Kick-off memo: mower for steep banks

Road and waterway authorities have long banks that are too steep for a ride-on mower and are still cut by hand. They run their own machines and pay for the repairs. They need a radio-controlled tracked slope mower with a petrol-driven rotary cutter and electrically driven tracks. We plan 200 a year.

What it must do:
- cut 800 mm wide, at heights from 25 to 90 mm set from the transmitter; clippings may stay on the ground
- work on banks of 30 degrees, and reach 3.5 km/h on the level
- run a 24 V system with 2,500 W of charging, so that it never waits for a charger
- fit the customers' trailers: at most 1,550 mm long and 1,300 mm wide at any setting, and 300 kg
- pass under guard rails and low branches at 650 mm

Safety: blade tips stay under the 96.5 m/s allowed for rotary mowers. The blade stops within 7 seconds of being switched off. Stones and broken metal must not leave in the blade's plane. If the radio link fails, the machine stops driving and cutting by itself.

It works in wet grass, mud and hidden stones, and is hosed down afterwards. The customer's own fitter must be able to change the blades and other wearing parts and tension the tracks in the yard with hand tools. Refuelling must need no tools.

Works cost should stay below 7,000 euros, with no more than 15,000 euros of dedicated tooling for the whole machine.

We have our own assembly, machining, sheet-metal, tube, welding and paint shops, and regular suppliers of forgings, mouldings, castings, extrusions, gears, rubber, springs and electronics.

# The design

**What a 30 degree bank asks**

I aim at 245 kg, but adding up the pieces gives about 270 kg, so I size the drive for 270. Straight up the bank, with a rolling resistance of a tenth of the weight, the pull is 270 × 9.81 × (0.5 + 0.1) = 1,590 N. At a 105 mm pitch radius that is 83 N m for each of two sprockets.

Sideways, the flat of the tread reaches 553 mm from the middle. Even with all its mass at the roof, 564 mm up, the machine would tip only at 44 degrees. So everything stays low and the tracks stand wide.

**The cutter between the tracks**

A deck ahead of the tracks would cut close to walls. But the track unit is 956 mm long and the deck about 910, so the machine would pass 1,850 mm against the 1,550 allowed. I put the deck between the tracks. The price is a strip of 190 mm on each side, out to the track's outer edge, that the blade doesn't cut.

**Engine, belts and blade rise together**

If the engine sat on the frame and only the deck moved, the belt would have to follow 80 mm of height over a shaft distance of 239 mm. No V-belt runs that far out of line. So engine, alternator and deck form one mowing unit, which hangs on four parallel arms of 140 mm and stays level.

Two cross shafts carry the arms. A tie bar on each side joins their upright levers, and an actuator pushes each bar. The unit weighs about 930 N. The worst point is the lowest cut on a 30 degree bank: 930 × (0.87 × 95 + 0.5 × 102) / 79 = 1,570 N. One 1,500 N actuator would fall short, so there are two. Their screws lock themselves, so the height holds without current.

**Blade speed and what it can throw**

A blade straight on the 3,600 rpm crankshaft would reach 151 m/s at the tip, and every stone would hit the crankshaft. A wedge belt on 118 and 190 mm pulleys brings the spindle to 2,236 rpm and the tips to 94 m/s. A sprung jockey pulley presses on the slack strand. An electromagnetic clutch-brake on the crankshaft starts and stops the rotor.

Two swinging blades give way to stones. Each pulls outward with 0.31 kg × 0.32 m × (234 rad/s)² = 5.4 kN, which a spigoted steel bush carries into an 8 mm carrier. The spindle runs in two sealed 6205 bearings 65 mm apart. The pulley reaches down round their housing, so the belt pulls between the bearings.

A drawn deck shell would need a press tool that costs more than the whole tooling allowance. I weld the deck from laser-cut S355: a 3 mm top, a 5 mm skirt rolled to a U, and a 4 mm rear baffle. Skirt and baffle close the blade's plane all round, with at least 12 mm to the tips. Clippings leave through five outlets that start 10 mm above the blades, and drop behind the baffle in front of a rubber flap.

**Driving and holding the tracks**

An in-line motor and gearbox would stand across the machine. The motor alone is 177 mm long, and the battery shelf starts 121 mm from the side plate. A 40:1 worm box turns the motor along the plate. A 1,000 W motor at 3,000 rpm gives 3.18 N m, and 3.18 × 40 × 0.7 = 89 N m at the sprocket. Spring brakes hold the machine when current is cut.

At the 160 N m peak the track pulls with 1,520 N, 102 mm outside the gearbox hub. That bends the 25 mm shaft with about 100 MPa, so the shaft is 42CrMo4. Track tension, torsion and the collar's sharp corner add to that; fatigue must be worked out before release. The sprockets are sand-cast ductile iron: at 400 a year a pattern is cheap, and only the hub needs machining.

Four turned steel wheels run in each track between its guide lugs, on 6204 bearings behind lip seals. A folded 4 mm beam outside and a flat rail inside hold their axles. The end wheels slide in slots. A fork round each keeps its axle square, so one threaded rod on the outside sets the tension.

**A frame from flat sheet**

Two 5 mm side plates, six square tubes and the track beams make the frame. Plates and beams are laser cut, with tabs and slots that locate them for welding. Two of the tubes lie low at the tail, to hold the beams parallel. They leave 12 mm above the deck at its highest cut. Hood, tail cover and screens are 1.5 mm sheet.

**Current and cables**

Both motors at rated torque draw 2 × 50 A × 24 V = 2,400 W, and clutch, relays and lamps 118 W more, just over the alternator's 2,500 W. Two 12 V batteries in series carry that and the peaks. The alternator feeds them ahead of the main breaker, so opening the breaker never leaves it without a battery. Drives, clutch and ignition depend on relays. When these drop, the track brakes close, the blade is braked and the engine stops.

Cables to the mowing unit hang in S-loops between the battery shelf and a post on the engine tray. They are cut to hang slack at the lowest cut, where the ends are farthest apart.

**Building and mending it**

The frame is welded and coated, then takes wheels, gearmotors and controls. The mowing unit is built on the bench and raised from below. Saddles on the side plates lead its four pivot pins to their screw holes. Exhaust, guards, tracks, batteries and covers follow.

The top screen and tail cover come off by thumb knobs. The cutter belt is changed through a window in the engine tray once the jockey spring is slack. With the screen off, which takes no tool, a hand could reach the running belt through an open window. So three screws hold a 2 mm cover over it, and the tray has no second window beside it. The spindle's end bolt turns 4 mm above the tray, so the cover is raised 7 mm along its middle. Its two open ends are too low for a finger to reach the bolt, more than 50 mm farther in. Each blade hangs on one screw and locknut.

**Check against the brief**

*Cut:* met, 800 mm wide and 20 to 100 mm high, where 25 to 90 is asked. At the top the deck passes 6 mm under the side plates.

*30 degree bank:* drive torque isn't shown: 83 of 89 N m is a thin margin on an estimated mass and efficiency. Both must be measured, and a shortfall needs stronger motors. Grip on wet grass, turning on the bank, and the engine's oil supply at that angle are to be tested. The gearbox supplier must confirm the overhung load, and the engine supplier the tilt.

*Speed:* met. At the motors' top speed of 4,000 rpm the sprockets make 100 rpm, and 100 rpm × 0.66 m a turn is 4.0 km/h, against 3.5.

*24 V and 2,500 W:* met by the alternator alone, missed together with full cutting. Thick growth asks 38 N m at the spindle. The engine gives 23 × 1.61 = 37 N m rated and 42 at peak, before the alternator takes at least 6.6 N m at the crankshaft. This stays open: it needs a stronger engine, or the buyer's word that the driver may slow down when the engine does.

*Size:* met. Length is 1,384 mm at the lowest cut, where the arms carry the front guard forward; width is 1,180 and height 564. The limits are 1,550, 1,300 and 650.

*Mass:* met on the 270 kg estimate, with 300 allowed, to be weighed.

*Tip speed:* met, 94 of 96.5 m/s at the governed 3,600 rpm. The limit is reached at about 3,710 rpm, so the governor's setting and its overshoot have to be checked on every machine.

*Blade stop, thrown objects, loss of radio, hosing down:* to be tested. The board's software, which must set the height and drop the relays when the link fails, isn't in the model yet.

*Yard repairs:* hand tools reach blades, belts and track rods; to be tested with a fitter.

*Refuelling:* met with the cutter raised. At the lowest cut the cap lies partly under the screen, which comes off by hand.

*Cost:* not costed; quotes are needed to compare with 7,000 euros a machine and 15,000 for tooling. Laser-cut and folded plate, cast sprockets and bought drive units serve it.

design.py (build123d, millimetres) builds the pieces and their assembly, and ends with product, the parts list, where each made piece names the folder of its shop programs. Its other words: bodies: what moves as one, the first standing still; joins: how the copies of a body hold; joints: a tree, each at 0 in the pose drawn; loops: pins that close a linkage; couples: gears, screws, belts and cables; followers: pushed along until they touch; rolls: how it runs on the floor; springs: their two ends; cables: drawn only; order: each copy with the way it comes from, and how far; show: about six seconds of the product at work; along: threaded on before the wire is fixed; yearly: how many are made in a year; spec: the ratings, loads, sizes and flows of such a product; drives: what moves each axis; tools: tool points with their payload. Part 1 of 4:

FILE: design.py
"""Radio-controlled tracked slope mower: 800 mm rotary cut, petrol cutter, electric tracks."""

import math

from build123d import *


NEAR, FAR = SIDES = (-1, 1)
UP, DOWN, AFT, FORE = (0, 0, 1), (0, 0, -1), (1, 0, 0), (-1, 0, 0)


def polar(radius, degrees, centre=(0, 0)):
    return centre[0] + radius * math.cos(math.radians(degrees)), centre[1] + radius * math.sin(math.radians(degrees))


# ---------------------------------------------------------------- sheet and plate
COVER_T, SHELF_T, DECK_T, FRAME_T, WALL_T, TAB_T, LUG_T, LINK_T = 1.5, 2, 3, 4, 5, 5, 6, 8
CLEAR = {4: 4.5, 5: 5.5, 6: 6.6, 8: 9, 10: 10.5, 12: 13}
CLINCH_HOLE = 8.7
WASHER = {6: (6.4, 12, 1.6), 8: (8.4, 16, 1.6), 10: (10.5, 20, 2), 12: (13, 24, 2.5)}
LOCK_WASHER = {6: (6.4, 10, 1), 8: (8.4, 13, 1.2), 10: (10.5, 16, 1.5)}  # DIN 9250 VS
BUSH_HOLE, BIG_BUSH_HOLE = 12, 16  # for the cable bushes
PLAY = 0.2

# ---------------------------------------------------------------- body; every _Y is a distance from the middle plane
WALL_Y = 422
INSIDE_Y = WALL_Y - WALL_T
TOP_Z, TOP_FRONT_X, TOP_REAR_X, TOP_FLANGE = 562, -188, 229, 30
NOSE_X, NOSE_R, NOSE_SLOPE, HOOD_BOTTOM_Z, HOOD_LENGTH = -484, 50, 14, 298, 267
TAIL_SLOPE, TAIL_Z, SILL_Z, WALL_BOTTOM_Z = 20, 508, 263, 154
NOSE = (NOSE_X, TOP_Z - (TOP_FRONT_X - NOSE_X) * math.tan(math.radians(NOSE_SLOPE)))
TAIL_DIP = (TOP_REAR_X + (TOP_Z - TAIL_Z) / math.tan(math.radians(TAIL_SLOPE)), TAIL_Z)
TAIL_SHOULDER, TAIL_KNEE, TAIL_LEAN, TAIL_FACE = (474, TAIL_Z), (527, 440), 7, 178
TAIL_FOOT = polar(TAIL_FACE, TAIL_LEAN - 90, TAIL_KNEE)
TAIL_LIP, TAIL_FLANGE_END, TAIL_EAR, REST_GAP = 55, 104, 12, 0.3
REST = (22, 12, 10)  # ledge, stop and width of the rests that carry the tail cover while its knobs are out
MAIN_WINDOW = [(-445, 438, 16), (-445, 350, 38), (-122, 350, 3), (-135, 385, 8), (-97, 474, 8), (-345, 474, 60)]
FRONT_SLOT = [(-222, 500, 2), (-43, 500, 13), (-43, 527, 13), (-135, 527, 150), (-222, 508, 2)]
REAR_SLOT = [(131, 495, 12), (272, 495, 2), (272, 501, 2), (226, 521, 12), (131, 521, 12)]
MOTOR_WINDOW = [(414, 304, 5), (488, 304, 5), (483, 393, 5), (414, 393, 5)]
COVER_FLANGE, COVER_SCREW_IN, COVER_PLAY = 28, 16, 0.4
FLANGE_Y = INSIDE_Y - COVER_PLAY
COVER_Y = FLANGE_Y - 2 * COVER_T
HOOD_FACE_SCREWS_Z, HOOD_SLOPE_SCREWS = (351, 409), (76, 168, 245)
HOOD_SCREWS = [(NOSE_X + COVER_SCREW_IN, z) for z in HOOD_FACE_SCREWS_Z] + [polar(COVER_SCREW_IN, NOSE_SLOPE - 90, polar(s, NOSE_SLOPE, NOSE)) for s in HOOD_SLOPE_SCREWS]
TAIL_SCREWS = [(459, TAIL_Z - COVER_SCREW_IN)] + [polar(COVER_SCREW_IN, TAIL_LEAN + 180, polar(s, TAIL_LEAN - 90, TAIL_KNEE)) for s in (16, 84)]
VENT_FIRST, VENT_PITCH, VENT_COUNT, VENT_W, VENT_Y, VENT_FLARE, VENT_BRIDGE = 82, 11, 8, 6, (195, 385), 4, 14
SLIT_FIRST, SLIT_PITCH, SLIT_COUNT, SLIT_W, SLIT_Y, SLIT_L, SLIT_STEP = 104, 8, 7, 2.5, 60, 10, 5  # the chevron of fine slits between the vents
LAMP_Y, LAMP_Z, LAMP, LAMP_SCREWS = 300, 372, (146, 50, 16), 45
SCREEN_Y, SCREEN_FRONT, SCREEN_REAR, SCREEN_BORDER = 420, 142, 142, 16
SCREEN_HOLE, SCREEN_PITCH = 8, 14
FILLER_NOTCH_X, FILLER_NOTCH_Y, FILLER_NOTCH_R, FILLER_MOUTH_R = (-38, 92), -185, 30, (25, 60)
SCREEN_KNOBS_Y, FRONT_KNOBS, REAR_KNOBS = (-365, 0, 365), 112, 122
BREAKER_AT, BREAKER, BREAKER_SCREWS, BREAKER_HOLE = (410, 470), (66, 60, 36), ((-24, -21), (24, -21)), (0, 12, 28)
SWITCH_DOWN, STOP_Y, KEY_Y, AERIAL_Y, SWITCH_HOLE, AERIAL_HOLE = 73, 0, -125, 125, 22.5, 12.5  # tail panel
PANEL_IN, PANEL_HALF, PANEL_ABOVE, PANEL_FOOT_X, PANEL_WINDOW = 3, 160, 35, 500, (48, 300)
TUBE, TUBE_WALL = 40, 2
CROSS_TUBES = [(-435, 322), (110, 440), (335, 286), (512, 286), (245, 180), (345, 180)]  # the last two hold the track beams parallel
RAIL_D, RAIL_WALL, RAIL_R, RAIL_Z = 22, 2, 65, 250
GUARD_X, GUARD_END_X, GUARD_SCREEN_X, GUARD_HOLE, GUARD_PITCH = -668, -428, -473, 6, 11
BUMPER_X, BUMPER_END_X, BUMPER_BOLTS = 660, 430, [(445, 281), (473, 281)]
BUMPER_TAB_Y = INSIDE_Y - 0.5 - TAB_T  # the hoop springs out by its play as the screws are drawn up
BUMPER_Y = BUMPER_TAB_Y - RAIL_D / 2

# ---------------------------------------------------------------- running gear
TRACK_Y, TRACK_W, TRACK_LINKS, TRACK_PITCH = 515, 150, 37, 60  # rubber track 150 x 60 x 37
TRACK_CORD, TRACK_BACK, TRACK_DEPTH, TRACK_RAIL, GUIDE_H, POCKET_W = 20, 28, 43, 15, 24, 13  # depths from the running face
GUIDE_Y, SEAM = 22, (2.5, 5)  # middle of the guide lugs; width and height of the tread's mould seam
TREAD = [(19, 1), (10, 1), (2, 9), (-7, 1), (-15, 2), (-5, 17), (-6, 28), (-17, 37), (-19, 58), (-10, 69), (2, 62), (5, 71), (13, 71), (9, 44), (19, 36), (9, 27), (9, 16)]
CROWN = (38, 10)  # half width of the tread's flat, and its fall to the edge
BEAM_X, BEAM_Y, BEAM_TOP_Z, BEAM_BOTTOM_Z, BEAM_HALF = 8, 557, 163, 84, 367
FORK = BEAM_Y - FRAME_T - TRACK_Y
RAIL_Y = TRACK_Y - FORK - FRAME_T
IDLER_R, IDLER_HALF, ROAD_R, ROAD_HALF, WHEEL_W = 80, 355, 67, 110, 26
IDLER_Z, ROAD_Z = TRACK_DEPTH + IDLER_R, TRACK_DEPTH + ROAD_R
AXLE_SLOT, WHEEL_SLOT_W, ROAD_SLOT, IDLER_SLOT_FROM = (302, 366), 32, 136, 233
HUB_D, HUB_HALF, HUB_BORE, BEARING_IN = 58, 33, 41, 11
WHEEL_RIM, WHEEL_RECESS, AXLE_SHOULDER, AXLE_HALF = 9, 18, 27, 34.3
STACK_HALF = FORK - 0.25  # a wheel set slides into the welded and coated fork, which its bolt then draws shut
CRADLE_H, CRADLE_NOSE, CRADLE_BACK, CRADLE_PLAY = 65, 16, 89, 0.15  # the idler fork
BEARING_GRIP = 0.02  # N7 seats
WHEEL_BEARING, SPINDLE_BEARING, SEAL = (20, 47, 14), (25, 52, 15), (28, 47, 7)  # 6204, 6205, DIN 3760
YOKE_R, YOKE_TAB, YOKE_H, ROD_OUT, ROD_DROP, ROD_L, LUG_HALF = 21, 30, 33, 22, 11, 110, 256
GUSSETS_X, SHORT_GUSSET_X, RIB_X = (-147, -57, 154), 236, -240
RIBS_X = (*GUSSETS_X, SHORT_GUSSET_X, RIB_X)
TAB_IN, BEAM_TABS_X, BEAM_TAB_L, RIB_TAB, RIB_LEG = WALL_T - 1, (-190, 190), 40, (42, 66), (18, RAIL_Y - WALL_Y, 44)  # tabs and legs that locate the frame's plates for welding
SPROCKET_AT, SPROCKET_TEETH, SPROCKET_R, TOOTH_H, TOOTH_W, DRAFT = (217, 349), 11, 85, 18, 10, 3
SPROCKET_WEB, SPROCKET_W, SPROCKET_RIM_R, SPROCKET_HUB_D, SPROCKET_HUB = 10, 20, 74, 54, (-28, 15)
GEARBOX_HALF, GEARBOX_HUB, GEARBOX_PCD, GEARBOX_SPIGOT, WORM_OFFSET, WORM_RATIO = 51.5, 56, 95, 80, 63, 40  # size 063 worm box
GEARBOX_Y = INSIDE_Y - LINK_T - GEARBOX_HALF
GEARBOX_BOLTS = [polar(GEARBOX_PCD / 2, a, SPROCKET_AT) for a in (45, 135, 225, 315)]
DRIVE_PLATE_BOLTS = [(201, 259), (266, 259), (301, 371)]
SHAFT_D, SHAFT_COLLAR_D, KEY_W, KEY_H, KEY_SEAT, END_WASHER_D = 25, 32, 8, 7, 4, 36  # DIN 6885 key 8 x 7
SHAFT_COLLAR = TRACK_Y + SPROCKET_HUB[0] - GEARBOX_Y - GEARBOX_HUB
SHAFT_IN, SHAFT_OUT = 2 * GEARBOX_HUB - 1, SPROCKET_HUB[1] - SPROCKET_HUB[0] - 1
SHAFT_KEYS = [(-GEARBOX_HUB, 80), (SHAFT_COLLAR + 21, 36)]  # middle and length

# ---------------------------------------------------------------- deck lift
PIVOT_Z, PIVOTS_X = 278, (-364, 40)
UPRIGHT, UPRIGHT_ANGLE, ARM, ARM_ANGLE = 109, 75, 140, -22
CRANK_Y, LINK_PLAY, FLOAT, SLEEVE_D, EYE_R = 386, 0.5, 4.5, 15, 15  # the near cranks locate the deck, the far ones float on their sleeves
LIFT_TUBE_D, LIFT_TUBE_WALL, PIVOT_D, PIVOT_L, PIVOT_COLLAR, BUSH_FLANGE, BUSH_L, BUSH_D, BUSH_SEAT = 30, 3, 20, 30, 5, 2, 25, 25, 28
PIVOT_FLATS, PIN_FLATS, SADDLE = 24, 17, (35, 14, 28)  # the saddle's width, and its reach below and above the pivot
END_PLAY = 1  # for the welded frame's width
LIFT_TUBE_Y = INSIDE_Y - PIVOT_COLLAR - END_PLAY - BUSH_FLANGE
TIE_Y = CRANK_Y + LINK_T + WASHER[10][2] + LINK_PLAY
TIE_PINS = [polar(UPRIGHT, UPRIGHT_ANGLE, (x, PIVOT_Z)) for x in PIVOTS_X]
DECK_PINS = [polar(ARM, ARM_ANGLE, (x, PIVOT_Z)) for x in PIVOTS_X]
TIE_NOSE, POST_BOLTS, POST_PIN = 36, (31, 70), (62, 64)
ACTUATOR_Y, ACTUATOR_EYE, ACTUATOR_FOOT = 374, 20, (-43, 437)
ACTUATOR_HEAD = (TIE_PINS[0][0] + POST_PIN[0], TIE_PINS[0][1] + POST_PIN[1])
ACTUATOR_L = math.dist(ACTUATOR_FOOT, ACTUATOR_HEAD)
PIN_COLLAR, STUD_COLLAR = (y - ACTUATOR_Y - ACTUATOR_EYE / 2 - PLAY for y in (TIE_Y - LUG_T, INSIDE_Y))
PIN_THREAD, STUD_THREAD, CLIP_GROOVE, STUD_FOOT, STUD_FLATS_FROM = 18, 15, (8, 1.1), [(24, 0), (24, 5), (10, 14)], 22
CUT_Z, CUT_RANGE = 70, (20, 100)

# ---------------------------------------------------------------- deck and engine
CUT_D, SPINDLE_AT, DECK_X, DECK_R, DECK_REAR_X, DECK_TOP_Z, DECK_LIP = 800, (-55, 0), -65, 417, 424, 118, 34
SKIRT_T, SKIRT_BOTTOM_Z = 5, 62
BAFFLE_X, OUTLET_W, OUTLET_PITCH, OUTLET_COUNT, OUTLET_Z = 357, 136, 162, 5, 85  # steel closes the blade's plane all round; clippings leave above it and drop behind it
DOUBLER_X, DOUBLER_HALF, RIB_H, RIB_STEP = (-195, 20), 66, 24, (-155, 18)  # the ribs step down under the jockey pulley
FLAP_T, FLAP_HALF, FLAP_ABOVE, FLAP_BOTTOM_Z, FLAP_BOLT_Z, FLAP_BOLTS_Y, STRIP_H = 4, 410, 12, SKIRT_BOTTOM_Z, 100, (-360, -180, 0, 180, 360), 24
TRAY_Z, TRAY_X, TRAY_LIP, TRAY_NOTCH = 228, (-358, 215), 26, (40, 26)
TRAY_Y = CRANK_Y - FLOAT - WASHER[10][2] - LUG_T
TRAY_RAIL_BOTTOM_Z, GUARD_BOLTS = 192, [(-408, 226), (-376, 205)]
GUARD_Y = TRAY_Y + LUG_T + TAB_T + RAIL_D / 2
HANGERS_X, HANGER_HALF, HANGER_FLANGE, HANGER_BOLT, HANGER_BOLTS_Y = (-310, 65), (320, 365), 36, 22, (-340, -125, 125, 340)
HANGER_WINDOWS, HANGER_WINDOW_H = [(-232, 135), (0, 100), (232, 135)], 54  # middle and width
ENGINE_AT, ENGINE_PCD, CRANK_D, CRANK_KEY, CRANK_SHOULDER_Z, CRANK_END_Z = (-190, -197), 254, 25.4, 6.35, 222, 146  # SAE J609 face, 1 inch shaft
ENGINE_BOLTS = [polar(ENGINE_PCD / 2, a) for a in (45, 135, 225, 315)]
STAY_R, STAY_D = 140, 18  # the stay stands inside the alternator belt's loop, so that the belt comes off over the clutch
ALTERNATOR_AT, ALTERNATOR_EAR, ALTERNATOR_SWING, ALTERNATOR_LUG, COACH_NECK = (-190, 182), 80, 14.5, 59, (8, 3)  # it swings about its front ear, drawn by an eye bolt
EYE_BOLT = (18, 9, 100)  # DIN 444 B M8: across the eye, its thickness, length
EXHAUST_PORT, EXHAUST_BOLTS, EXHAUST_D, EXHAUST_WALL, EXHAUST_R, EXHAUST_LEGS, EXHAUST_CRANK = (-120, 302, 204), (-27, 27), 28, 1.5, 56, (70, 110, 182), 30
EXHAUST_NOTCH = ((-357, 462), 52)  # in the far window, for the pipe at the highest cut
CUTTER_BELT, CHARGE_BELT, BELT_ANGLE = (14, 3.5, 14, 13), (11, 2.75, 11, 10), 38  # ISO 4183 SPB and SPA: datum width, the groove above and below it, the belt's height
CLUTCH_GROOVE, CUTTER_GROOVE, ENGINE_GROOVE, ALTERNATOR_GROOVE = (118, 34, CUTTER_BELT), (190, 34, CUTTER_BELT), (125, 38, CHARGE_BELT), (80, 34, CHARGE_BELT)  # datum diameter and angle
CUTTER_BELT_Z, CHARGE_BELT_Z, CUTTER_PULLEY_W, ENGINE_PULLEY_W = 160, 213, 24, 18
JOCKEY_PIVOT, JOCKEY_ARM, JOCKEY_ANGLE, JOCKEY_TAIL, JOCKEY_PULLEY, JOCKEY_ARM_Z = (-175, 35), 122, -95.5, (45, 95), (80, 22), 174  # it presses on the back of the slack strand
JOCKEY_AT, SPRING_AT = polar(JOCKEY_ARM, JOCKEY_ANGLE, JOCKEY_PIVOT), (JOCKEY_PIVOT[0] + JOCKEY_TAIL[0], JOCKEY_PIVOT[1] + JOCKEY_TAIL[1], JOCKEY_ARM_Z + LUG_T / 2)
JOCKEY_HUB_L = BUSH_L + 2
SPRING_WIRE, SPRING_D, SPRING_COILS, SPRING_FREE, SPRING_L, HOOK_PLAY = 3.5, 28, 18, 110, 158, 1.1  # 280 N, which keeps 200 N in the slack strand
BLADE_T, BLADE_W, BLADE_PIVOT_R, BLADE_BEVEL, BLADE_LAND, BLADE_BUSH_D, BLADE_BUSH_FLANGE, BLADE_SPIGOT = 5, 60, 260, 25, 0.5, 26, (38, 4), 20
CARRIER_Z, CARRIER_W, CARRIER_BOLT_R = CUT_Z + BLADE_T + PLAY, 70, 27
SPINDLE_Z, SPINDLE_FLANGE, SPINDLE_PILOT = CARRIER_Z + LINK_T, (78, 11), 5
SPINDLE_BEARINGS_Z, PULLEY_SPACER_L, SPINDLE_TOP_Z, SPINDLE_KEY = (98, 163), 4, 220, (200, 32)
HOUSING_Z, HOUSING_D, HOUSING_FLANGE, HOUSING_PCD = DECK_TOP_Z + TAB_T, 66, (118, 8), 96
PULLEY_BELL, PULLEY_WALL, PULLEY_HUB_D = HOUSING_D + 8, 8, 50  # the pulley reaches down round the housing, so the belt pulls at the upper bearing

# ---------------------------------------------------------------- supply and controls
SHELF_X, SHELF_Y, SHELF_LIP = (245, 530), 296, 26
SHELF_Z = CROSS_TUBES[2][1] + TUBE / 2 + SHELF_T
BATTERY, BATTERY_X, BATTERY_Y, CLAMP_W, CLAMP_FOOT_Z, BATTERY_PAD, BATTERY_STOP = (181, 77, 167), 388, 231, 30, 48, 4, (50, 24)
CLAMP_HALF, CLAMP_BOLT, CLAMP_TOE = (BATTERY[1] / 2 + out for out in (5, 14.5, 22))
DRIVER, DRIVER_X, DRIVER_Y, DRIVER_SCREWS = (150, 50, 90), 375, 141, (0, 60)
UNITS_X, UNITS_Y, UNIT_SCREWS = 273, (-240, -152, 150, 240), (-22, 22)  # starter fuse, charge fuse, contactor, fuse block
BOX, BOX_X, BOX_WALL, BOX_SCREWS, LID_SCREWS = (170, 220, 80), 365, 3, ((10, -60), (10, 60), (70, -60), (70, 60)), (77, 102)
BOARD, BOARD_X, BOARD_Z, BOARD_HOLES = (110, 184, 1.6), -14, 16, [(x, y) for x in (-50, 50) for y in (-87, -30, 30, 87)]
SHELF_SCREWS = [(DRIVER_X + x, side * DRIVER_Y) for side in SIDES for x in DRIVER_SCREWS] + [(BOX_X + x, y) for x, y in BOX_SCREWS] + [(UNITS_X, y + d) for y in UNITS_Y for d in UNIT_SCREWS]
GLAND_Z, FRONT_GLANDS_Y, REAR_GLANDS_Y = 56, [22 * k - 77 for k in range(8)], (-45, -70, 60)  # behind: stop button, key switch, aerial
RECEIVER, RECEIVER_AT = (28, 46, 14), (62, 28)
FRONT_PLUGS_X, REAR_PLUGS_X, RECEIVER_PLUG_Y = -38, 44, 44
LOOP_TAB_X, LOOP_TAB_Y, LOOP_TAB_Z, LOOP_STARTS_Y = 241, (-236, -156), 36, (-218, -196, -174)  # starter, earth and charge leads leave the shelf here
LOOP_POST_X, LOOP_POST_Y, LOOP_POST_H, LOOP_ENDS_Y, LOOP_END_Z, LOOM_END = 135, (38, 145), 160, (75, 100, 125), 354, (54, 376)  # and reach the deck here


# ================================================================ outlines and paths
def rounded(corners):
    """A face through corners (x, y) or (x, y, radius)."""
    spots, edges, ends = [Vector(c[0], c[1]) for c in corners], [], []
    for k, corner in enumerate(corners):
        here, radius = spots[k], corner[2] if len(corner) > 2 else 0
        a, b = (spots[k - 1] - here).normalized(), (spots[(k + 1) % len(spots)] - here).normalized()
        half = math.radians(a.get_angle(b)) / 2
        ends.append((here + a * radius / math.tan(half), here + b * radius / math.tan(half)) if radius else (here, here))
        edges.append(radius and Edge.make_three_point_arc(ends[-1][0], here + (a + b).normalized() * radius * (1 / math.sin(half) - 1), ends[-1][1]))
    lines = [Edge.make_line(ends[k - 1][1], ends[k][0]) for k in range(len(ends)) if (ends[k - 1][1] - ends[k][0]).length > 1e-6]
    face = Face(Wire(lines + [e for e in edges if e]))
    return face if face.normal_at().Z > 0 else -face


def folded(path, t):
    """The section of a folded sheet, t thick on the right of path; its corners are (x, y, inner radius)."""
    spots = [Vector(p[0], p[1]) for p in path]
    rights = [Vector((b - a).Y, -(b - a).X).normalized() for a, b in zip(spots, spots[1:])]
    face, back = [], []
    for k, spot in enumerate(spots):
        a, b = rights[max(k - 1, 0)], rights[min(k, len(rights) - 1)]
        other, radius = spot + (a + b) * t / (1 + a.dot(b)), path[k][2] if len(path[k]) > 2 else 0
        turns_right = a.cross(b).Z < 0
        face.append((spot.X, spot.Y, radius and radius + t * turns_right))
        back.append((other.X, other.Y, radius and radius + t * (not turns_right)))
    return rounded(face + back[::-1])


def half_section(corners):
    """The half section (radius, z) of a round piece."""
    return Plane.XZ * rounded(corners)


def skin(at, degrees):
    """A plane on the body's skin through (x, z): its x runs along the skin at that angle."""
    return Plane((at[0], 0, at[1]), x_dir=(polar(1, degrees)[0], 0, polar(1, degrees)[1]), z_dir=(polar(1, degrees + 90)[0], 0, polar(1, degrees + 90)[1]))


def side_flanges(plane, start, end):
    """The cover's two side flanges on a facet, from start to end along it."""
    section = folded([(COVER_Y - 1, 0), (FLANGE_Y, 0, COVER_T), (FLANGE_Y, -COVER_FLANGE)], COVER_T)
    flange = Solid.extrude(Plane.YZ.offset(start) * section, (end - start, 0, 0))
    return [plane * flange, plane * flange.mirror(Plane.XZ)]


def wrap(wheels):
    """The closed path round wheels (x, y, radius), anticlockwise: lines and arcs in turn. A negative radius is a wheel outside the loop."""
    spans = []
    for (x0, y0, r0), (x1, y1, r1) in zip(wheels, wheels[1:] + wheels[:1]):
        way = math.degrees(math.atan2(y1 - y0, x1 - x0) - math.acos((r0 - r1) / math.hypot(x1 - x0, y1 - y0)))
        spans.append((Vector(polar(r0, way, (x0, y0))), Vector(polar(r1, way, (x1, y1)))))
    return [e for (a, b), (c, _) in zip(spans, spans[1:] + spans[:1]) for e in (Edge.make_line(a, b), Edge.make_tangent_arc(b, b - a, c))]


def station(edges, distance):
    """A plane on a wrapped path: x along it, z outward. Also tells whether the path is curved there."""
    distance %= sum(e.length for e in edges)
    for edge in edges:
        if distance <= edge.length:
            along = edge.tangent_at(distance / edge.length)
            return Plane(edge.position_at(distance / edge.length), x_dir=along, z_dir=(along.Y, -along.X, 0)), edge.geom_type == GeomType.CIRCLE
        distance -= edge.length


def rim(groove):
    """A pulley's outer radius."""
    return groove[0] / 2 + groove[2][1]


def vee_groove(groove, z=0):
    """Corners of a pulley's groove about z, from below to above."""
    datum, angle, (width, above, below, _) = groove
    mouth, floor = (width / 2 + rise * math.tan(math.radians(angle / 2)) for rise in (above, -below))
    return [(datum / 2 + above, z - mouth), (datum / 2 - below, z - floor), (datum / 2 - below, z + floor), (datum / 2 + above, z + mouth)]


def staggered(x0, x1, y0, y1, pitch):
    """Hole centres of a 60 degree perforation within a field; its rows run along y."""
    step = round(pitch * math.sin(math.radians(60)))
    rows, half = int((x1 - x0) // step) + 1, int((y1 - y0) // pitch)
    return [((x0 + x1) / 2 + (i - (rows - 1) / 2) * step, (y0 + y1) / 2 + j * pitch / 2) for i in range(rows) for j in range(-half, half + 1) if (i + j) % 2 == 0]


def perforated(face, centres, d):
    return Face(face.outer_wire(), face.inner_wires() + [Wire.make_circle(d / 2, Plane((x, y, 0))) for x, y in centres])


def track_path():
    """The line of the track's steel cords, in the side view."""
    return wrap([(BEAM_X - IDLER_HALF, IDLER_Z, IDLER_R + TRACK_CORD), (BEAM_X + IDLER_HALF, IDLER_Z, IDLER_R + TRACK_CORD), (*SPROCKET_AT, SPROCKET_R + TRACK_CORD)])


def link_stations(shift):
    edges = track_path()
    pitch = sum(e.length for e in edges) / TRACK_LINKS
    return [station(edges, 8 + (k + shift) * pitch) for k in range(TRACK_LINKS)]


def sprocket_turn():
    """The angle at which a tooth stands in the track's highest pocket."""
    top = max((plane.origin for plane, curved in link_stations(0.5) if curved), key=lambda p: p.Y)
    return math.degrees(math.atan2(top.Y - SPROCKET_AT[1], top.X - SPROCKET_AT[0]))


# ================================================================ frame
def side_plate(side):
    edge_z, ends = TOP_Z - 2.5 * WALL_T, (TOP_FRONT_X + WALL_T, TOP_REAR_X - WALL_T)
    outline = [(-470, SILL_Z, 4), (-285, SILL_Z, 20), (-285, WALL_BOTTOM_Z, 8), (376, WALL_BOTTOM_Z, 5), (387, 215, 50), (430, SILL_Z, 20), (*TAIL_FOOT, 6), (*TAIL_KNEE, 4), (*TAIL_SHOULDER, 4), (*TAIL_DIP, 4),
               (TOP_REAR_X, TOP_Z), (TOP_REAR_X, edge_z - 5, 2), (ends[1], edge_z - 5, 2), (ends[1], edge_z), (ends[0], edge_z), (ends[0], edge_z - 5, 2), (TOP_FRONT_X, edge_z - 5, 2), (TOP_FRONT_X, TOP_Z),
               (*NOSE, NOSE_R), (NOSE_X, 291, 5), (-477, 287, 3)]
    holes = [(p, CLEAR[6]) for p in HOOD_SCREWS + TAIL_SCREWS] + [(p, CLEAR[8]) for p in GEARBOX_BOLTS + DRIVE_PLATE_BOLTS + BUMPER_BOLTS]
    holes += [((x, PIVOT_Z), CLEAR[12]) for x in PIVOTS_X] + [(ACTUATOR_FOOT, CLEAR[10]), (SPROCKET_AT, SHAFT_COLLAR_D + 8)]
    if side == NEAR:
        holes += [((BREAKER_AT[0] + x, BREAKER_AT[1] + z), d) for x, z, d in [(*p, CLEAR[5]) for p in BREAKER_SCREWS] + [BREAKER_HOLE]]
    else:
        holes += [EXHAUST_NOTCH]
    with BuildPart() as plate:
        with BuildSketch(Plane.XZ):
            add(rounded(outline))
            for window in (MAIN_WINDOW, FRONT_SLOT, REAR_SLOT, MOTOR_WINDOW):
                add(rounded(window), mode=Mode.SUBTRACT)
            for at, d in holes:
                with Locations(at):
                    Circle(d / 2, mode=Mode.SUBTRACT)
            with Locations(*[(BEAM_X + x, BEAM_TOP_Z - FRAME_T / 2) for x in BEAM_TABS_X]):
                Rectangle(BEAM_TAB_L + 2 * PLAY, FRAME_T + 2 * PLAY, mode=Mode.SUBTRACT)
            with Locations(*[(x, BEAM_TOP_Z + sum(RIB_TAB) / 2) for x in RIBS_X]):
                Rectangle(FRAME_T + 2 * PLAY, RIB_TAB[1] - RIB_TAB[0] + 2 * PLAY, mode=Mode.SUBTRACT)
        extrude(amount=-WALL_T)
        extrude(Plane.YZ.offset(ends[0]) * folded([(0, edge_z - 2), (0, TOP_Z, 1.5 * WALL_T), (TOP_FLANGE, TOP_Z)], WALL_T), amount=ends[1] - ends[0], dir=AFT)
        if side == FAR:
            mirror(about=Plane.XZ, mode=Mode.REPLACE)
    return plate.part


def make_near_side_plate():
    return side_plate(NEAR)


def make_far_side_plate():
    return side_plate(FAR)


def make_cross_tube():
    with BuildPart() as tube:
        with BuildSketch(Plane.XZ):
            RectangleRounded(TUBE, TUBE, 2 * TUBE_WALL)
            RectangleRounded(TUBE - 2 * TUBE_WALL, TUBE - 2 * TUBE_WALL, TUBE_WALL, mode=Mode.SUBTRACT)
        extrude(amount=INSIDE_Y, both=True)
    return tube.part


def axle_web(top_z):
    """The beam's flange or the inner rail, with its axle holes and slots."""
    with BuildSketch() as web:
        with Locations((0, (top_z + BEAM_BOTTOM_Z) / 2)):
            SlotCenterToCenter(2 * BEAM_HALF, top_z - BEAM_BOTTOM_Z)
        with Locations((-ROAD_HALF, ROAD_Z), (ROAD_HALF, ROAD_Z)):
            Circle(CLEAR[12] / 2, mode=Mode.SUBTRACT)
        with Locations(*[(end * sum(AXLE_SLOT) / 2, IDLER_Z) for end in SIDES]):
            SlotCenterToCenter(AXLE_SLOT[1] - AXLE_SLOT[0], CLEAR[12], mode=Mode.SUBTRACT)
    return web.sketch


def track_beam(side):
    edge_z, (heel, toe, _) = BEAM_TOP_Z - 2 * FRAME_T, RIB_LEG
    with BuildPart() as beam:
        extrude(Plane.YZ * folded([(WALL_Y, BEAM_TOP_Z), (BEAM_Y, BEAM_TOP_Z, FRAME_T), (BEAM_Y, edge_z - 2)], FRAME_T), amount=BEAM_HALF, both=True)
        extrude(Plane.XZ.offset(-BEAM_Y) * axle_web(edge_z), amount=FRAME_T, dir=(0, -1, 0))
        with BuildSketch(Plane.XY.offset(BEAM_TOP_Z)), Locations(*[(x, WALL_Y) for x in BEAM_TABS_X]):
            Rectangle(BEAM_TAB_L, 2 * TAB_IN)
        extrude(amount=-FRAME_T)
        with BuildSketch(Plane.XY.offset(BEAM_TOP_Z)):
            with Locations((-ROAD_HALF, TRACK_Y), (ROAD_HALF, TRACK_Y)):
                SlotOverall(ROAD_SLOT, WHEEL_SLOT_W)
            with Locations((-BEAM_HALF, TRACK_Y), (BEAM_HALF, TRACK_Y)):
                SlotOverall(2 * (BEAM_HALF - IDLER_SLOT_FROM), WHEEL_SLOT_W)
            with Locations(*[(x - BEAM_X, WALL_Y + (heel + toe) / 2) for x in RIBS_X]):
                Rectangle(FRAME_T + 2 * PLAY, toe - heel + 2 * PLAY)
        extrude(amount=-FRAME_T, mode=Mode.SUBTRACT)
        if side == NEAR:
            mirror(about=Plane.XZ, mode=Mode.REPLACE)
    return beam.part


def make_track_beam():
    return track_beam(NEAR)


def make_far_track_beam():
    return track_beam(FAR)


def plate(outline, t, holes=()):
    """A flat piece from its corners and its holes ((x, y), d)."""
    with BuildPart() as flat:
        with BuildSketch():
            add(rounded(outline))
            for at, d in holes:
                with Locations(at):
                    Circle(d / 2, mode=Mode.SUBTRACT)
        extrude(amount=t)
    return flat.part


def make_inner_rail():
    with BuildPart() as rail:
        extrude(axle_web(BEAM_TOP_Z - FRAME_T), amount=FRAME_T, dir=UP)
    return rail.part


def rib(edge):
    """A plate between side plate and beam, with a tab into the one and a leg through the other; the inner rail is welded against the leg."""
    (low, high), (heel, toe, deep) = RIB_TAB, RIB_LEG
    return plate([(0, high), (-TAB_IN, high), (-TAB_IN, low), (0, low), (0, 6), (6, 0), (heel, 0), (heel, -6), (toe - 8, -deep), (toe, -deep), (toe, 0), *edge], FRAME_T)


def make_gusset():
    return rib([(64, 0), (64, 6, 2), (6, 165, 2), (0, 165)])


def make_short_gusset():
    return rib([(54, 0), (54, 6, 2), (6, 76, 2), (0, 76)])


def make_front_rib():
    return rib([(66, 0), (66, 6, 2), (14, 70, 20), (14, 165, 8), (4, 176, 2), (0, 176)])


def make_pivot_saddle():
    """As the mowing unit is raised it funnels a pivot pin to its screw hole, and holds it by its flats."""
    (width, below, above), half = SADDLE, PIVOT_FLATS / 2 + PLAY
    with BuildSketch() as roof:
        Circle(LIFT_TUBE_D / 2 + PLAY)
        Rectangle(2 * half, width, mode=Mode.INTERSECT)
    with BuildPart() as saddle:
        with BuildSketch():
            add(rounded([(-width / 2, -below), (width / 2, -below), (width / 2, above, 8), (-width / 2, above, 8)]))
            add([roof.sketch, rounded([(-half, 0), (-half, -below / 2), (-half - 2, -below), (half + 2, -below), (half, -below / 2), (half, 0)])], mode=Mode.SUBTRACT)
        extrude(amount=FRAME_T)
    return saddle.part


def make_tail_rest():
    ledge, stop, width = REST
    return plate([(-width, -width, 4), (ledge, -width, 4), (ledge, 0, 2), (0, 0), (0, stop, 2), (-width, stop, 4)], LUG_T)


def make_tension_lug():
    return plate([(0, -20), (YOKE_H, -14, 10), (YOKE_H, 12, 10), (0, 32)], LUG_T, [((ROD_OUT, 0), 11)])


def make_tension_yoke():
    with BuildPart() as yoke:
        extrude(Plane.XZ * folded([(YOKE_TAB, YOKE_H), (YOKE_TAB, 0, 1.5 * TAB_T), (0, 0)], TAB_T), amount=YOKE_R, both=True)
        with BuildSketch():
            Circle(YOKE_R)
            Rectangle(YOKE_R, 2 * YOKE_R, align=(Align.MIN, Align.CENTER), mode=Mode.SUBTRACT)
        extrude(amount=TAB_T)
        Hole(CLEAR[12] / 2)
        with Locations(Plane.YZ.offset(YOKE_TAB)), Locations((-ROD_DROP, ROD_OUT), (ROD_DROP, ROD_OUT)):
            Hole(10 / 2, TAB_T)  # M10, one for each hand
    return yoke.part


def make_idler_fork():
    """It slides between beam and rail and keeps the axle square, so that one rod on the outside tensions the track. The beam's top keeps it level."""
    with BuildPart() as fork:
        section = [(-CRADLE_NOSE, STACK_HALF), (CRADLE_BACK + DECK_T, STACK_HALF, 1.5 * DECK_T)]
        extrude(Plane.XZ * folded(section + [(c[0], -c[1], *c[2:]) for c in section[::-1]], DECK_T), amount=CRADLE_H / 2, both=True)
        Hole(CLEAR[12] / 2)
    return fork.part


def make_drive_plate():
    outline = [(186, 245, 10), (280, 245, 10), (317, 365, 20), (317, 385, 10), (270, 408, 20), (158, 408, 16), (158, 295, 20)]
    with BuildPart() as doubler:
        add(plate(outline, LINK_T, [(p, 8) for p in DRIVE_PLATE_BOLTS] + [(SPROCKET_AT, GEARBOX_SPIGOT + 0.4)]))
        with BuildSketch(), Locations(SPROCKET_AT):
            for turn in (45, 135):
                SlotCenterToCenter(GEARBOX_PCD, CLEAR[8], rotation=turn)
        extrude(amount=LINK_T, mode=Mode.SUBTRACT)
    return doubler.part


def make_battery_shelf():
    holes = [((BATTERY_X, side * BATTERY_Y + end * CLAMP_BOLT), CLINCH_HOLE) for side in SIDES for end in SIDES] + [(p, CLEAR[5]) for p in SHELF_SCREWS]
    t, (y0, y1) = SHELF_T, LOOP_TAB_Y
    with BuildPart() as shelf:
        section = folded([(SHELF_Y, SHELF_LIP), (SHELF_Y, 0, t), (-SHELF_Y, 0, t), (-SHELF_Y, SHELF_LIP)], t)
        extrude(Plane.YZ.offset(SHELF_X[0]) * section, amount=SHELF_X[1] - SHELF_X[0], dir=AFT)
        extrude(Plane.XZ.offset(-y0) * folded([(SHELF_X[0] + 1, 0), (LOOP_TAB_X - t, 0, t), (LOOP_TAB_X - t, t + LOOP_TAB_Z + BIG_BUSH_HOLE)], t), amount=y1 - y0, dir=(0, 1, 0))
        with BuildSketch():
            for at, d in holes:
                with Locations(at):
                    Circle(d / 2)
        extrude(amount=t, mode=Mode.SUBTRACT)
        with Locations(Plane.YZ.offset(LOOP_TAB_X)), Locations(*[(y, t + LOOP_TAB_Z) for y in LOOP_STARTS_Y]):
            Hole(BIG_BUSH_HOLE / 2, t)
    return shelf.part


def make_battery_clamp():
    """It crosses the battery the short way, 54 from either post."""
    t, r, half, high, toe = SHELF_T, 1.5 * SHELF_T, CLAMP_HALF, BATTERY[2] + SHELF_T, CLAMP_TOE
    with BuildPart() as clamp:
        section = folded([(-toe, CLAMP_FOOT_Z), (-half, CLAMP_FOOT_Z, r), (-half, high, r), (half, high, r), (half, CLAMP_FOOT_Z, r), (toe, CLAMP_FOOT_Z)], t)
        extrude(Plane.YZ * section, amount=CLAMP_W / 2, both=True)
        with Locations((0, -CLAMP_BOLT, CLAMP_FOOT_Z), (0, CLAMP_BOLT, CLAMP_FOOT_Z)):
            Hole(CLEAR[6] / 2, t)
    return clamp.part


def make_battery_stop():
    half, high = BATTERY_STOP[0] / 2, BATTERY_STOP[1]
    return plate([(-half, 0), (half, 0), (half, high, 6), (-half, high, 6)], SHELF_T)


def make_clamp_post():
    return sleeve(CLEAR[6], 14, BATTERY_PAD + CLAMP_FOOT_Z - SHELF_T)


# ================================================================ covers and guards
HOOD_FACE, HOOD_SLOPE = skin((NOSE_X, 0), 90), skin(NOSE, NOSE_SLOPE)
SCREEN_FRONT_PLANE, SCREEN_TOP_PLANE, SCREEN_REAR_PLANE = skin((TOP_FRONT_X, TOP_Z), NOSE_SLOPE), skin((0, TOP_Z), 0), skin((TOP_REAR_X, TOP_Z), -TAIL_SLOPE)
TAIL_TOP, TAIL_PANEL = skin((0, TAIL_Z), 0), skin(TAIL_KNEE, TAIL_LEAN - 90)


def make_hood():
    round_off = NOSE_R * math.tan(math.radians(90 - NOSE_SLOPE) / 2) + 2
    with BuildPart() as hood:
        section = folded([(NOSE_X, HOOD_BOTTOM_Z), (*NOSE, NOSE_R - COVER_T), polar(HOOD_LENGTH, NOSE_SLOPE, NOSE)], COVER_T)
        extrude(Plane.XZ * section, amount=COVER_Y, both=True)
        add(side_flanges(HOOD_FACE, HOOD_BOTTOM_Z, NOSE[1] - round_off) + side_flanges(HOOD_SLOPE, round_off, HOOD_LENGTH))
        with BuildSketch(Plane.XZ), Locations(*HOOD_SCREWS):
            Circle(CLINCH_HOLE / 2)
        extrude(amount=INSIDE_Y, both=True, mode=Mode.SUBTRACT)
        with BuildSketch(HOOD_SLOPE):
            for k in range(VENT_COUNT):
                inner, bridge = VENT_Y[0] - VENT_FLARE * k, 275 + 18 * k  # the first slots are bridged along a slant
                for y0, y1 in [(inner, bridge - VENT_BRIDGE / 2), (bridge + VENT_BRIDGE / 2, VENT_Y[1])] if k < 5 else [(inner, VENT_Y[1])]:
                    with Locations(*[(VENT_FIRST + k * VENT_PITCH, side * (y0 + y1) / 2) for side in SIDES]):
                        RectangleRounded(VENT_W, y1 - y0, 1)
            for k in range(SLIT_COUNT):
                with Locations(*[(SLIT_FIRST + k * SLIT_PITCH, side * (SLIT_Y - k * SLIT_STEP)) for side in SIDES]):
                    RectangleRounded(SLIT_W, SLIT_L + k * SLIT_STEP, 1)
        extrude(amount=-COVER_T, mode=Mode.SUBTRACT)
        with Locations(SCREEN_FRONT_PLANE), Locations(*[(-FRONT_KNOBS, y) for y in SCREEN_KNOBS_Y]):
            Hole(CLINCH_HOLE / 2, COVER_T)
        with BuildSketch(HOOD_FACE), Locations(*[(LAMP_Z, side * LAMP_Y) for side in SIDES]):
            Circle(BUSH_HOLE / 2)
            with Locations((0, -LAMP_SCREWS), (0, LAMP_SCREWS)):
                Circle(CLEAR[5] / 2)
        extrude(amount=-COVER_T, mode=Mode.SUBTRACT)
    return hood.part


def make_lamp_guard():
    half, deep, t = LAMP[0] / 2 + 4, LAMP[2] + 5, COVER_T
    with BuildPart() as guard:
        extrude(Plane.YZ * folded([(-half, 0), (-half, deep, t), (half, deep, t), (half, 0)], t), amount=LAMP[1] / 2 - 1, both=True)
        with BuildSketch(Plane.XY.offset(deep)):
            RectangleRounded(LAMP[1] - 12, LAMP[0] - 16, 4)
        extrude(amount=-t, mode=Mode.SUBTRACT)
        with BuildSketch(Plane.XZ), Locations((0, 8)), GridLocations(7, 0, 6, 1):
            Rectangle(3, 9)
        extrude(amount=half, both=True, mode=Mode.SUBTRACT)
    return guard.part


def make_tail_cover():
    t = COVER_T
    with BuildPart() as cover:
        section = folded([polar(TAIL_LIP, 180 - TAIL_SLOPE, TAIL_DIP), (*TAIL_DIP, t), (*TAIL_SHOULDER, t), (*TAIL_KNEE, t), TAIL_FOOT], t)
        extrude(Plane.XZ * section, amount=COVER_Y, both=True)
        add(side_flanges(TAIL_TOP, TAIL_SCREWS[0][0] - TAIL_EAR, TAIL_SCREWS[0][0] + TAIL_EAR) + side_flanges(TAIL_PANEL, 3, TAIL_FLANGE_END))
        with BuildSketch(Plane.XZ), Locations(*TAIL_SCREWS):
            Circle(CLINCH_HOLE / 2)
        extrude(amount=INSIDE_Y, both=True, mode=Mode.SUBTRACT)
        with Locations(SCREEN_REAR_PLANE), Locations(*[(REAR_KNOBS, y) for y in SCREEN_KNOBS_Y]):
            Hole(CLINCH_HOLE / 2, t)
        with BuildSketch(TAIL_PANEL), Locations((SWITCH_DOWN, 0)):
            RectangleRounded(*PANEL_WINDOW, 12)
        extrude(amount=-t, mode=Mode.SUBTRACT)
    return cover.part


SWITCH_FACE = TAIL_PANEL.offset(-PANEL_IN)


def make_switch_panel():  # welded to the shelf, so the tail cover comes off without any wire
    top = polar(PANEL_IN, TAIL_LEAN + 180, polar(SWITCH_DOWN - PANEL_ABOVE, TAIL_LEAN - 90, TAIL_KNEE))
    heel = (top[0] + (top[1] - SHELF_Z) * math.tan(math.radians(TAIL_LEAN)), SHELF_Z, 1.5 * DECK_T)
    with BuildPart() as panel:
        extrude(Plane.XZ * folded([top, heel, (PANEL_FOOT_X, SHELF_Z)], DECK_T), amount=PANEL_HALF, both=True)
        with BuildSketch(SWITCH_FACE):
            with Locations((SWITCH_DOWN, STOP_Y), (SWITCH_DOWN, KEY_Y)):
                Circle(SWITCH_HOLE / 2)  # 22 mm panel devices, IEC 60947-5-1
            with Locations((SWITCH_DOWN, AERIAL_Y)):
                Circle(AERIAL_HOLE / 2)
        extrude(amount=-DECK_T, mode=Mode.SUBTRACT)
    return panel.part


def make_top_screen():
    t, y, inset, keep = COVER_T, SCREEN_Y, 2, SCREEN_HOLE / 2 + 5
    (x0, x1), field = FILLER_NOTCH_X, (SCREEN_BORDER - y, y - SCREEN_BORDER)
    box = lambda a, b: [(a, -y), (b, -y), (b, y), (a, y)]
    top = box(TOP_FRONT_X + inset, TOP_REAR_X - inset)
    top[1:1] = [(x0, -y, FILLER_MOUTH_R[0]), (x0, FILLER_NOTCH_Y, FILLER_NOTCH_R), (x1, FILLER_NOTCH_Y, FILLER_NOTCH_R), (x1, -y, FILLER_MOUTH_R[1])]
    beside = lambda gap, p, r: math.hypot(max(r - gap, 0), max(r - y - p[1], 0)) < r - keep
    whole = lambda p: p[1] >= FILLER_NOTCH_Y + keep or beside(x0 - p[0], p, FILLER_MOUTH_R[0]) or beside(p[0] - x1, p, FILLER_MOUTH_R[1])
    with BuildPart() as screen:
        for plane, outline, span, knobs in ((SCREEN_FRONT_PLANE, box(-SCREEN_FRONT, -inset), (9 - SCREEN_FRONT, -11), -FRONT_KNOBS), (SCREEN_REAR_PLANE, box(inset, SCREEN_REAR), (11, SCREEN_REAR - 9), REAR_KNOBS)):
            fixings = [(knobs, at) for at in SCREEN_KNOBS_Y]
            holes = [p for p in staggered(*span, *field, SCREEN_PITCH) if min(math.dist(p, q) for q in fixings) > SCREEN_PITCH]
            extrude(plane * perforated(perforated(rounded(outline), fixings, CLEAR[6]), holes, SCREEN_HOLE), amount=t, dir=plane.z_dir, clean=False)
        holes = [p for p in staggered(TOP_FRONT_X + 11, TOP_REAR_X - 11, *field, SCREEN_PITCH) if whole(p)]
        extrude(SCREEN_TOP_PLANE * perforated(rounded(top), holes, SCREEN_HOLE), amount=t, dir=UP, clean=False)
        for crease, before, after in (((TOP_FRONT_X, TOP_Z), 0, NOSE_SLOPE + 180), ((TOP_REAR_X, TOP_Z), -TAIL_SLOPE, 180)):
            extrude(Plane.XZ * folded([polar(inset, before, crease), (*crease, t), polar(inset, after, crease)], t), amount=y, both=True)
    return screen.part


def hoop(end_x, bow_x, y):
    """A U of tube in the floor plane."""
    with BuildPart() as tube:
        with BuildLine() as path:
            FilletPolyline((end_x, -y), (bow_x, -y), (bow_x, y), (end_x, y), radius=RAIL_R)
        with BuildSketch(Plane((end_x, -y, 0), z_dir=AFT)):
            Circle(RAIL_D / 2)
            Circle(RAIL_D / 2 - RAIL_WALL, mode=Mode.SUBTRACT)
        sweep(path=path.line)
    return tube.part


def make_guard_tube():
    return hoop(GUARD_END_X, GUARD_X, GUARD_Y)


def make_bumper_tube():
    return hoop(BUMPER_END_X, BUMPER_X, BUMPER_Y)


def make_guard_screen():
    x, y, r = GUARD_X + RAIL_D / 2, GUARD_Y - RAIL_D / 2, RAIL_R - RAIL_D / 2
    inside = lambda p: math.hypot(max(x + r - p[0], 0), max(abs(p[1]) - y + r, 0)) < r - GUARD_HOLE - 1
    holes = [p for p in staggered(x + 7, GUARD_SCREEN_X - 7, 8 - y, y - 8, GUARD_PITCH) if inside(p)]
    with BuildPart() as screen:
        extrude(perforated(rounded([(x, -y, r), (GUARD_SCREEN_X, -y), (GUARD_SCREEN_X, y), (x, y, r)]), holes, GUARD_HOLE), amount=COVER_T, dir=UP, clean=False)
    return screen.part


def make_guard_tab():
    return plate([(-470, 238, 3), (-446, 238, 10), (-376, 189, 5), (-356, 207, 5), (-439, 262, 8), (-470, 262, 3)], TAB_T, [(p, CLEAR[8]) for p in GUARD_BOLTS])


def make_bumper_tab():
    return plate([(BUMPER_END_X + 2, 240, 4), (487, 240, 4), (487, 295, 8), (BUMPER_END_X + 2, 295, 8)], TAB_T, [(p, CLEAR[8]) for p in BUMPER_BOLTS])


# ================================================================ running gear
def wheel_blank(radius):
    seat = (WHEEL_BEARING[1] - BEARING_GRIP) / 2
    half = [(HUB_BORE / 2, BEARING_IN), (seat, BEARING_IN), (seat, HUB_HALF - 0.8), (seat + 0.8, HUB_HALF), (HUB_D / 2 - 1, HUB_HALF), (HUB_D / 2, HUB_HALF - 1),
            (HUB_D / 2, WHEEL_W / 2 + 2), (HUB_D / 2 + 2, WHEEL_W / 2), (radius - 1, WHEEL_W / 2), (radius, WHEEL_W / 2 - 1)]
    with BuildPart() as disc:
        revolve(half_section(half + [(r, -z) for r, z in half[::-1]]), Axis.Z)
    return disc.part


def wheel(radius):
    """Its tread spans the track's pockets and runs on the cores to both sides."""
    with BuildPart() as disc:
        add(wheel_blank(radius))
        with BuildSketch(Plane.XY.offset(-WHEEL_W / 2)):
            Circle(radius - WHEEL_RIM)
            Circle(HUB_D / 2 + 2, mode=Mode.SUBTRACT)
        extrude(amount=WHEEL_RECESS, mode=Mode.SUBTRACT)
    return disc.part


def make_idler():
    return wheel(IDLER_R)


def make_road_wheel():
    return wheel(ROAD_R)


def make_wheel_axle():
    seat, end = WHEEL_BEARING[0] / 2, AXLE_HALF
    half = [(AXLE_SHOULDER / 2, BEARING_IN), (seat, BEARING_IN), (seat, end - 0.8), (seat - 0.8, end), (6.25, end)]
    with BuildPart() as axle:
        revolve(half_section(half + [(r, -z) for r, z in half[::-1]]), Axis.Z)
    return axle.part


def sleeve(bore, outside, length, edge=0.4):
    with BuildPart() as ring:
        Cylinder(outside / 2, length, align=(Align.CENTER, Align.CENTER, Align.MIN))
        if edge:
            chamfer(ring.edges().filter_by(GeomType.CIRCLE), edge)
        Hole(bore / 2)
    return ring.part


def make_wheel_spacer():
    return sleeve(WHEEL_BEARING[0] + 0.1, SEAL[0], STACK_HALF - BEARING_IN - WHEEL_BEARING[2], 0.6)


def make_idler_spacer():
    return sleeve(WHEEL_BEARING[0] + 0.1, SEAL[0], STACK_HALF - DECK_T - CRADLE_PLAY - BEARING_IN - WHEEL_BEARING[2], 0.6)


def sprocket_blank(stock=0):
    """The casting; stock is added on the hub's two faces."""
    lean, hub, (low, high) = math.tan(math.radians(DRAFT)), SPROCKET_HUB_D / 2, SPROCKET_HUB
    web, side = SPROCKET_WEB / 2, SPROCKET_W / 2
    face = lambda way, end: [(SPROCKET_R - side * lean, way * side, 1.5), (SPROCKET_RIM_R + 1, way * side, 1.5), (SPROCKET_RIM_R, way * web, 3), (hub, way * web, 4), (hub - (abs(end) + stock - web) * lean, end + way * stock), (0, end + way * stock)]
    tooth = rounded([(SPROCKET_R - 5, -13), (SPROCKET_R + TOOTH_H, -6, 4), (SPROCKET_R + TOOTH_H, 6, 4), (SPROCKET_R - 5, 13)])
    window = rounded([(38, -17, 6), (58, -33, 9), (70, 0, 40), (58, 33, 9), (38, 17, 6), (41, 0, 40)])
    with BuildPart() as casting:
        revolve(half_section([(SPROCKET_R, 0)] + face(1, high) + face(-1, low)[::-1]), Axis.Z)
        for k in range(SPROCKET_TEETH):
            extrude(Rot(Z=360 * k / SPROCKET_TEETH) * tooth, amount=TOOTH_W / 2, both=True, taper=DRAFT)
        for k in range(3):
            extrude(Rot(Z=120 * k + 5) * window, amount=web + 1, both=True, taper=-DRAFT, mode=Mode.SUBTRACT)
    return casting.part


def keyed_bore(d, width, depth):
    """A bore with its keyway toward +x."""
    with BuildSketch() as bore:
        Circle(d / 2)
        Rectangle(d / 2 + depth, width, align=(Align.MIN, Align.CENTER))
    return bore.sketch

def make_sprocket():
    with BuildPart() as sprocket:
        add(sprocket_blank())
        extrude(keyed_bore(SHAFT_D, KEY_W, KEY_H - KEY_SEAT + 0.3), amount=40, both=True, mode=Mode.SUBTRACT)
    return sprocket.part


def make_drive_shaft():
    r, collar, top = SHAFT_D / 2 - 0.01, SHAFT_COLLAR_D / 2, SHAFT_COLLAR + SHAFT_OUT
    with BuildPart() as shaft:
        revolve(half_section([(0, -SHAFT_IN), (r - 1, -SHAFT_IN), (r, 1 - SHAFT_IN), (r, 0), (collar, 0), (collar, SHAFT_COLLAR), (r, SHAFT_COLLAR), (r, top - 1), (r - 1, top), (0, top)]), Axis.Z)
        with Locations(Plane.XY.offset(top), Plane.YX.offset(SHAFT_IN)):
            Hole(10 / 2, 22)  # M10
        with BuildSketch(Plane.YZ.offset(SHAFT_D / 2 - KEY_SEAT)):
            for middle, length in SHAFT_KEYS:
                with Locations((0, middle)):
                    SlotOverall(length, KEY_W, rotation=90)
        extrude(amount=KEY_H, mode=Mode.SUBTRACT)
    return shaft.part


def make_end_washer():
    return sleeve(CLEAR[10], END_WASHER_D, FRAME_T, 0)


def make_track():
    half, back, top = TRACK_W / 2, TRACK_BACK - TRACK_CORD, TRACK_DEPTH - TRACK_CORD
    section = [(TRACK_RAIL, -TRACK_CORD), (TRACK_RAIL, -9), (34, -9), (half, -4, 2), (half, back, 3), (SEAM[0] / 2, back), (SEAM[0] / 2, back + SEAM[1])]
    edges = track_path()
    with BuildPart() as guide:
        with BuildSketch(Plane.XY.offset(-7)), Locations((0, GUIDE_Y + 0.5)):
            Rectangle(33, 17)
        with BuildSketch(Plane.XY.offset(-TRACK_CORD - GUIDE_H)), Locations((0, GUIDE_Y)):
            Rectangle(20, 10)
        loft()
        mirror(about=Plane.XZ)
    with BuildPart() as pocket:
        extrude(Plane.XZ * rounded([(-17, -TRACK_CORD - 4), (17, -TRACK_CORD - 4), (8.5, 0), (-8.5, 0)]), amount=POCKET_W / 2, both=True)
    with BuildPart() as block:
        with BuildSketch(Plane.XY.offset(back - 4)), Locations((0, 0), (0, -half)):
            add(rounded(TREAD))
            with Locations((-8, 52)):
                RegularPolygon(7, 6, mode=Mode.SUBTRACT)
        extrude(amount=top - back + 4)
        extrude(Plane.YZ * rounded([(-half, 0), (half, 0), (half, top - CROWN[1]), (CROWN[0], top), (-CROWN[0], top), (-half, top - CROWN[1])]), amount=TRACK_PITCH / 2, both=True, mode=Mode.INTERSECT)
    with BuildPart() as track:
        plane = station(edges, 0)[0]
        sweep(plane * (Plane.YZ * rounded(section + [(-c[0], *c[1:]) for c in section[::-1]])), Wire(edges))
        add([plane * s for plane, _ in link_stations(0) for s in guide.solids()] + [plane.offset(-1.6 * curved) * s for plane, curved in link_stations(0) for s in block.solids()])
        add([plane * pocket.part for plane, _ in link_stations(0.5)], mode=Mode.SUBTRACT)
    return track.part


# ================================================================ deck lift
def make_lift_shaft():
    with BuildPart() as shaft:
        add(sleeve(LIFT_TUBE_D - 2 * LIFT_TUBE_WALL, LIFT_TUBE_D, 2 * LIFT_TUBE_Y, 0))
        with Locations(Plane.YX, Plane.XY.offset(2 * LIFT_TUBE_Y)):
            Hole(BUSH_D / 2, BUSH_SEAT)
    return shaft.part


def lever(radius, length, degrees, end_radius):
    """The outline of an arm that tapers from a hub to an eye."""
    return Face(Wire(wrap([(0, 0, radius), (*polar(length, degrees), end_radius)])))


def make_bell_crank():
    with BuildPart() as crank:
        with BuildSketch():
            add([lever(22, UPRIGHT, UPRIGHT_ANGLE, EYE_R - 1), lever(22, ARM, ARM_ANGLE, EYE_R)])
            Circle(LIFT_TUBE_D / 2 + 0.15, mode=Mode.SUBTRACT)
            with Locations(polar(UPRIGHT, UPRIGHT_ANGLE)):
                Circle(CLEAR[10] / 2, mode=Mode.SUBTRACT)
            with Locations(polar(ARM, ARM_ANGLE)):
                Circle(SLEEVE_D / 2, mode=Mode.SUBTRACT)
        extrude(amount=LINK_T)
    return crank.part


def make_tie_bar():
    span = PIVOTS_X[1] - PIVOTS_X[0]
    holes = [((x, 0), SLEEVE_D) for x in (0, span)] + [((x, 0), CLEAR[10]) for x in POST_BOLTS]
    return plate([(-TIE_NOSE, -EYE_R, 4), (span + EYE_R + 1, -EYE_R, EYE_R - 1), (span + EYE_R + 1, EYE_R, EYE_R - 1), (-TIE_NOSE, EYE_R, 4)], LINK_T, holes)


def make_actuator_post():
    (x, z), (first, last) = POST_PIN, POST_BOLTS
    outline = [(first - 13, -14, 8), (last + 13, -14, 6), (x + 18, z + 14, 12), (x - 24, z + 14, 12), (x - 24, 14, 4), (first - 13, 14, 8)]
    return plate(outline, LUG_T, [(p, CLEAR[10]) for p in ((first, 0), (last, 0), POST_PIN)])


def make_link_sleeve():
    return sleeve(10.2, SLEEVE_D - 0.08, LINK_T + 2 * LINK_PLAY, 0.3)


def make_floating_sleeve():  # takes up the tolerance of the welded shafts and tray
    return sleeve(10.2, SLEEVE_D - 0.08, LINK_T + 2 * FLOAT, 0.3)


def flats(across, z0, z1):
    """What is milled off a round piece for a spanner."""
    return [block((side * across / 2, side * across), (-across, across), (z0, z1)) for side in SIDES]


def pivot_blank():
    r, collar, end = PIVOT_D / 2 - 0.12, LIFT_TUBE_D / 2, PIVOT_COLLAR + PIVOT_L
    with BuildPart() as pin:
        revolve(half_section([(0, 0), (collar - 1, 0), (collar, 1), (collar, PIVOT_COLLAR), (r, PIVOT_COLLAR), (r, end - 1), (r - 1, end), (0, end)]), Axis.Z)
        Hole(12 / 2)  # M12
    return pin.part


def make_pivot_pin():
    with BuildPart() as pin:
        add(pivot_blank())
        add(flats(PIVOT_FLATS, 0, PIVOT_COLLAR), mode=Mode.SUBTRACT)
    return pin.part


def make_pivot_bush():
    r, seat, end = PIVOT_D / 2, BUSH_D / 2 + 0.05, BUSH_FLANGE + BUSH_L
    with BuildPart() as bush:
        revolve(half_section([(r, 0), (LIFT_TUBE_D / 2, 0), (LIFT_TUBE_D / 2, BUSH_FLANGE), (seat, BUSH_FLANGE), (seat, end - 0.6), (seat - 0.6, end), (r, end)]), Axis.Z)
    return bush.part


def eye_pin(collar, thread, foot=((10, 0),)):
    """M10 on one side of a collar, and on the other a pin for an actuator's eye with a groove for a DIN 6799 clip."""
    r, groove = 4.97, collar + ACTUATOR_EYE + 2 * PLAY
    with BuildPart() as pin:
        revolve(half_section([(0, -thread), (4, -thread), (5, 1 - thread), (5, -3), (3.9, -3), (3.9, 0), *foot, (10, collar), (r, collar), (r, groove), (CLIP_GROOVE[0] / 2, groove),
                              (CLIP_GROOVE[0] / 2, groove + CLIP_GROOVE[1]), (r, groove + CLIP_GROOVE[1]), (r, groove + 3.4), (r - 0.6, groove + 4), (0, groove + 4)]), Axis.Z)
    return pin.part


def make_actuator_pin():
    with BuildPart() as pin:
        add(eye_pin(PIN_COLLAR, PIN_THREAD))
        add(flats(PIN_FLATS, 0, PIN_COLLAR), mode=Mode.SUBTRACT)
    return pin.part


def make_actuator_stud():  # the wide foot spreads the actuator's thrust into the side plate
    with BuildPart() as stud:
        add(eye_pin(STUD_COLLAR, STUD_THREAD, STUD_FOOT))
        add(flats(PIN_FLATS, STUD_FLATS_FROM, STUD_COLLAR), mode=Mode.SUBTRACT)
    return stud.part


# ================================================================ deck
HOUSING_BOLTS = [polar(HOUSING_PCD / 2, a, SPINDLE_AT) for a in (15, 105, 195, 285)]
HANGER_BOLTS = [(x + way * HANGER_BOLT, y) for x, way in zip(HANGERS_X, SIDES) for y in HANGER_BOLTS_Y]
STAY, TRAY_BUSH_AT = polar(STAY_R, 90, ENGINE_AT), (ENGINE_AT[0] + 33, ENGINE_AT[1] + 136)
ALTERNATOR_PIVOT, ALTERNATOR_CLAMP = [(ALTERNATOR_AT[0] + way * ALTERNATOR_EAR, ALTERNATOR_AT[1]) for way in SIDES]
BELT_WINDOW, BELT_WINDOW_SIZE = (-42, 12), (110, 120)  # the cutter belt is changed through it
BELT_COVER, BELT_COVER_RISE, BELT_COVER_BOLTS = (65, 80), 7, [(-54, 71), (50, 71), (30, -71)]  # half length and half width; the fourth corner lies under the clutch's cable


def spindle_holes():
    """What deck top and doubler both have."""
    return [(SPINDLE_AT, HOUSING_D + 2 * PLAY), (JOCKEY_PIVOT, CLEAR[10])] + [(p, CLEAR[8]) for p in HOUSING_BOLTS]
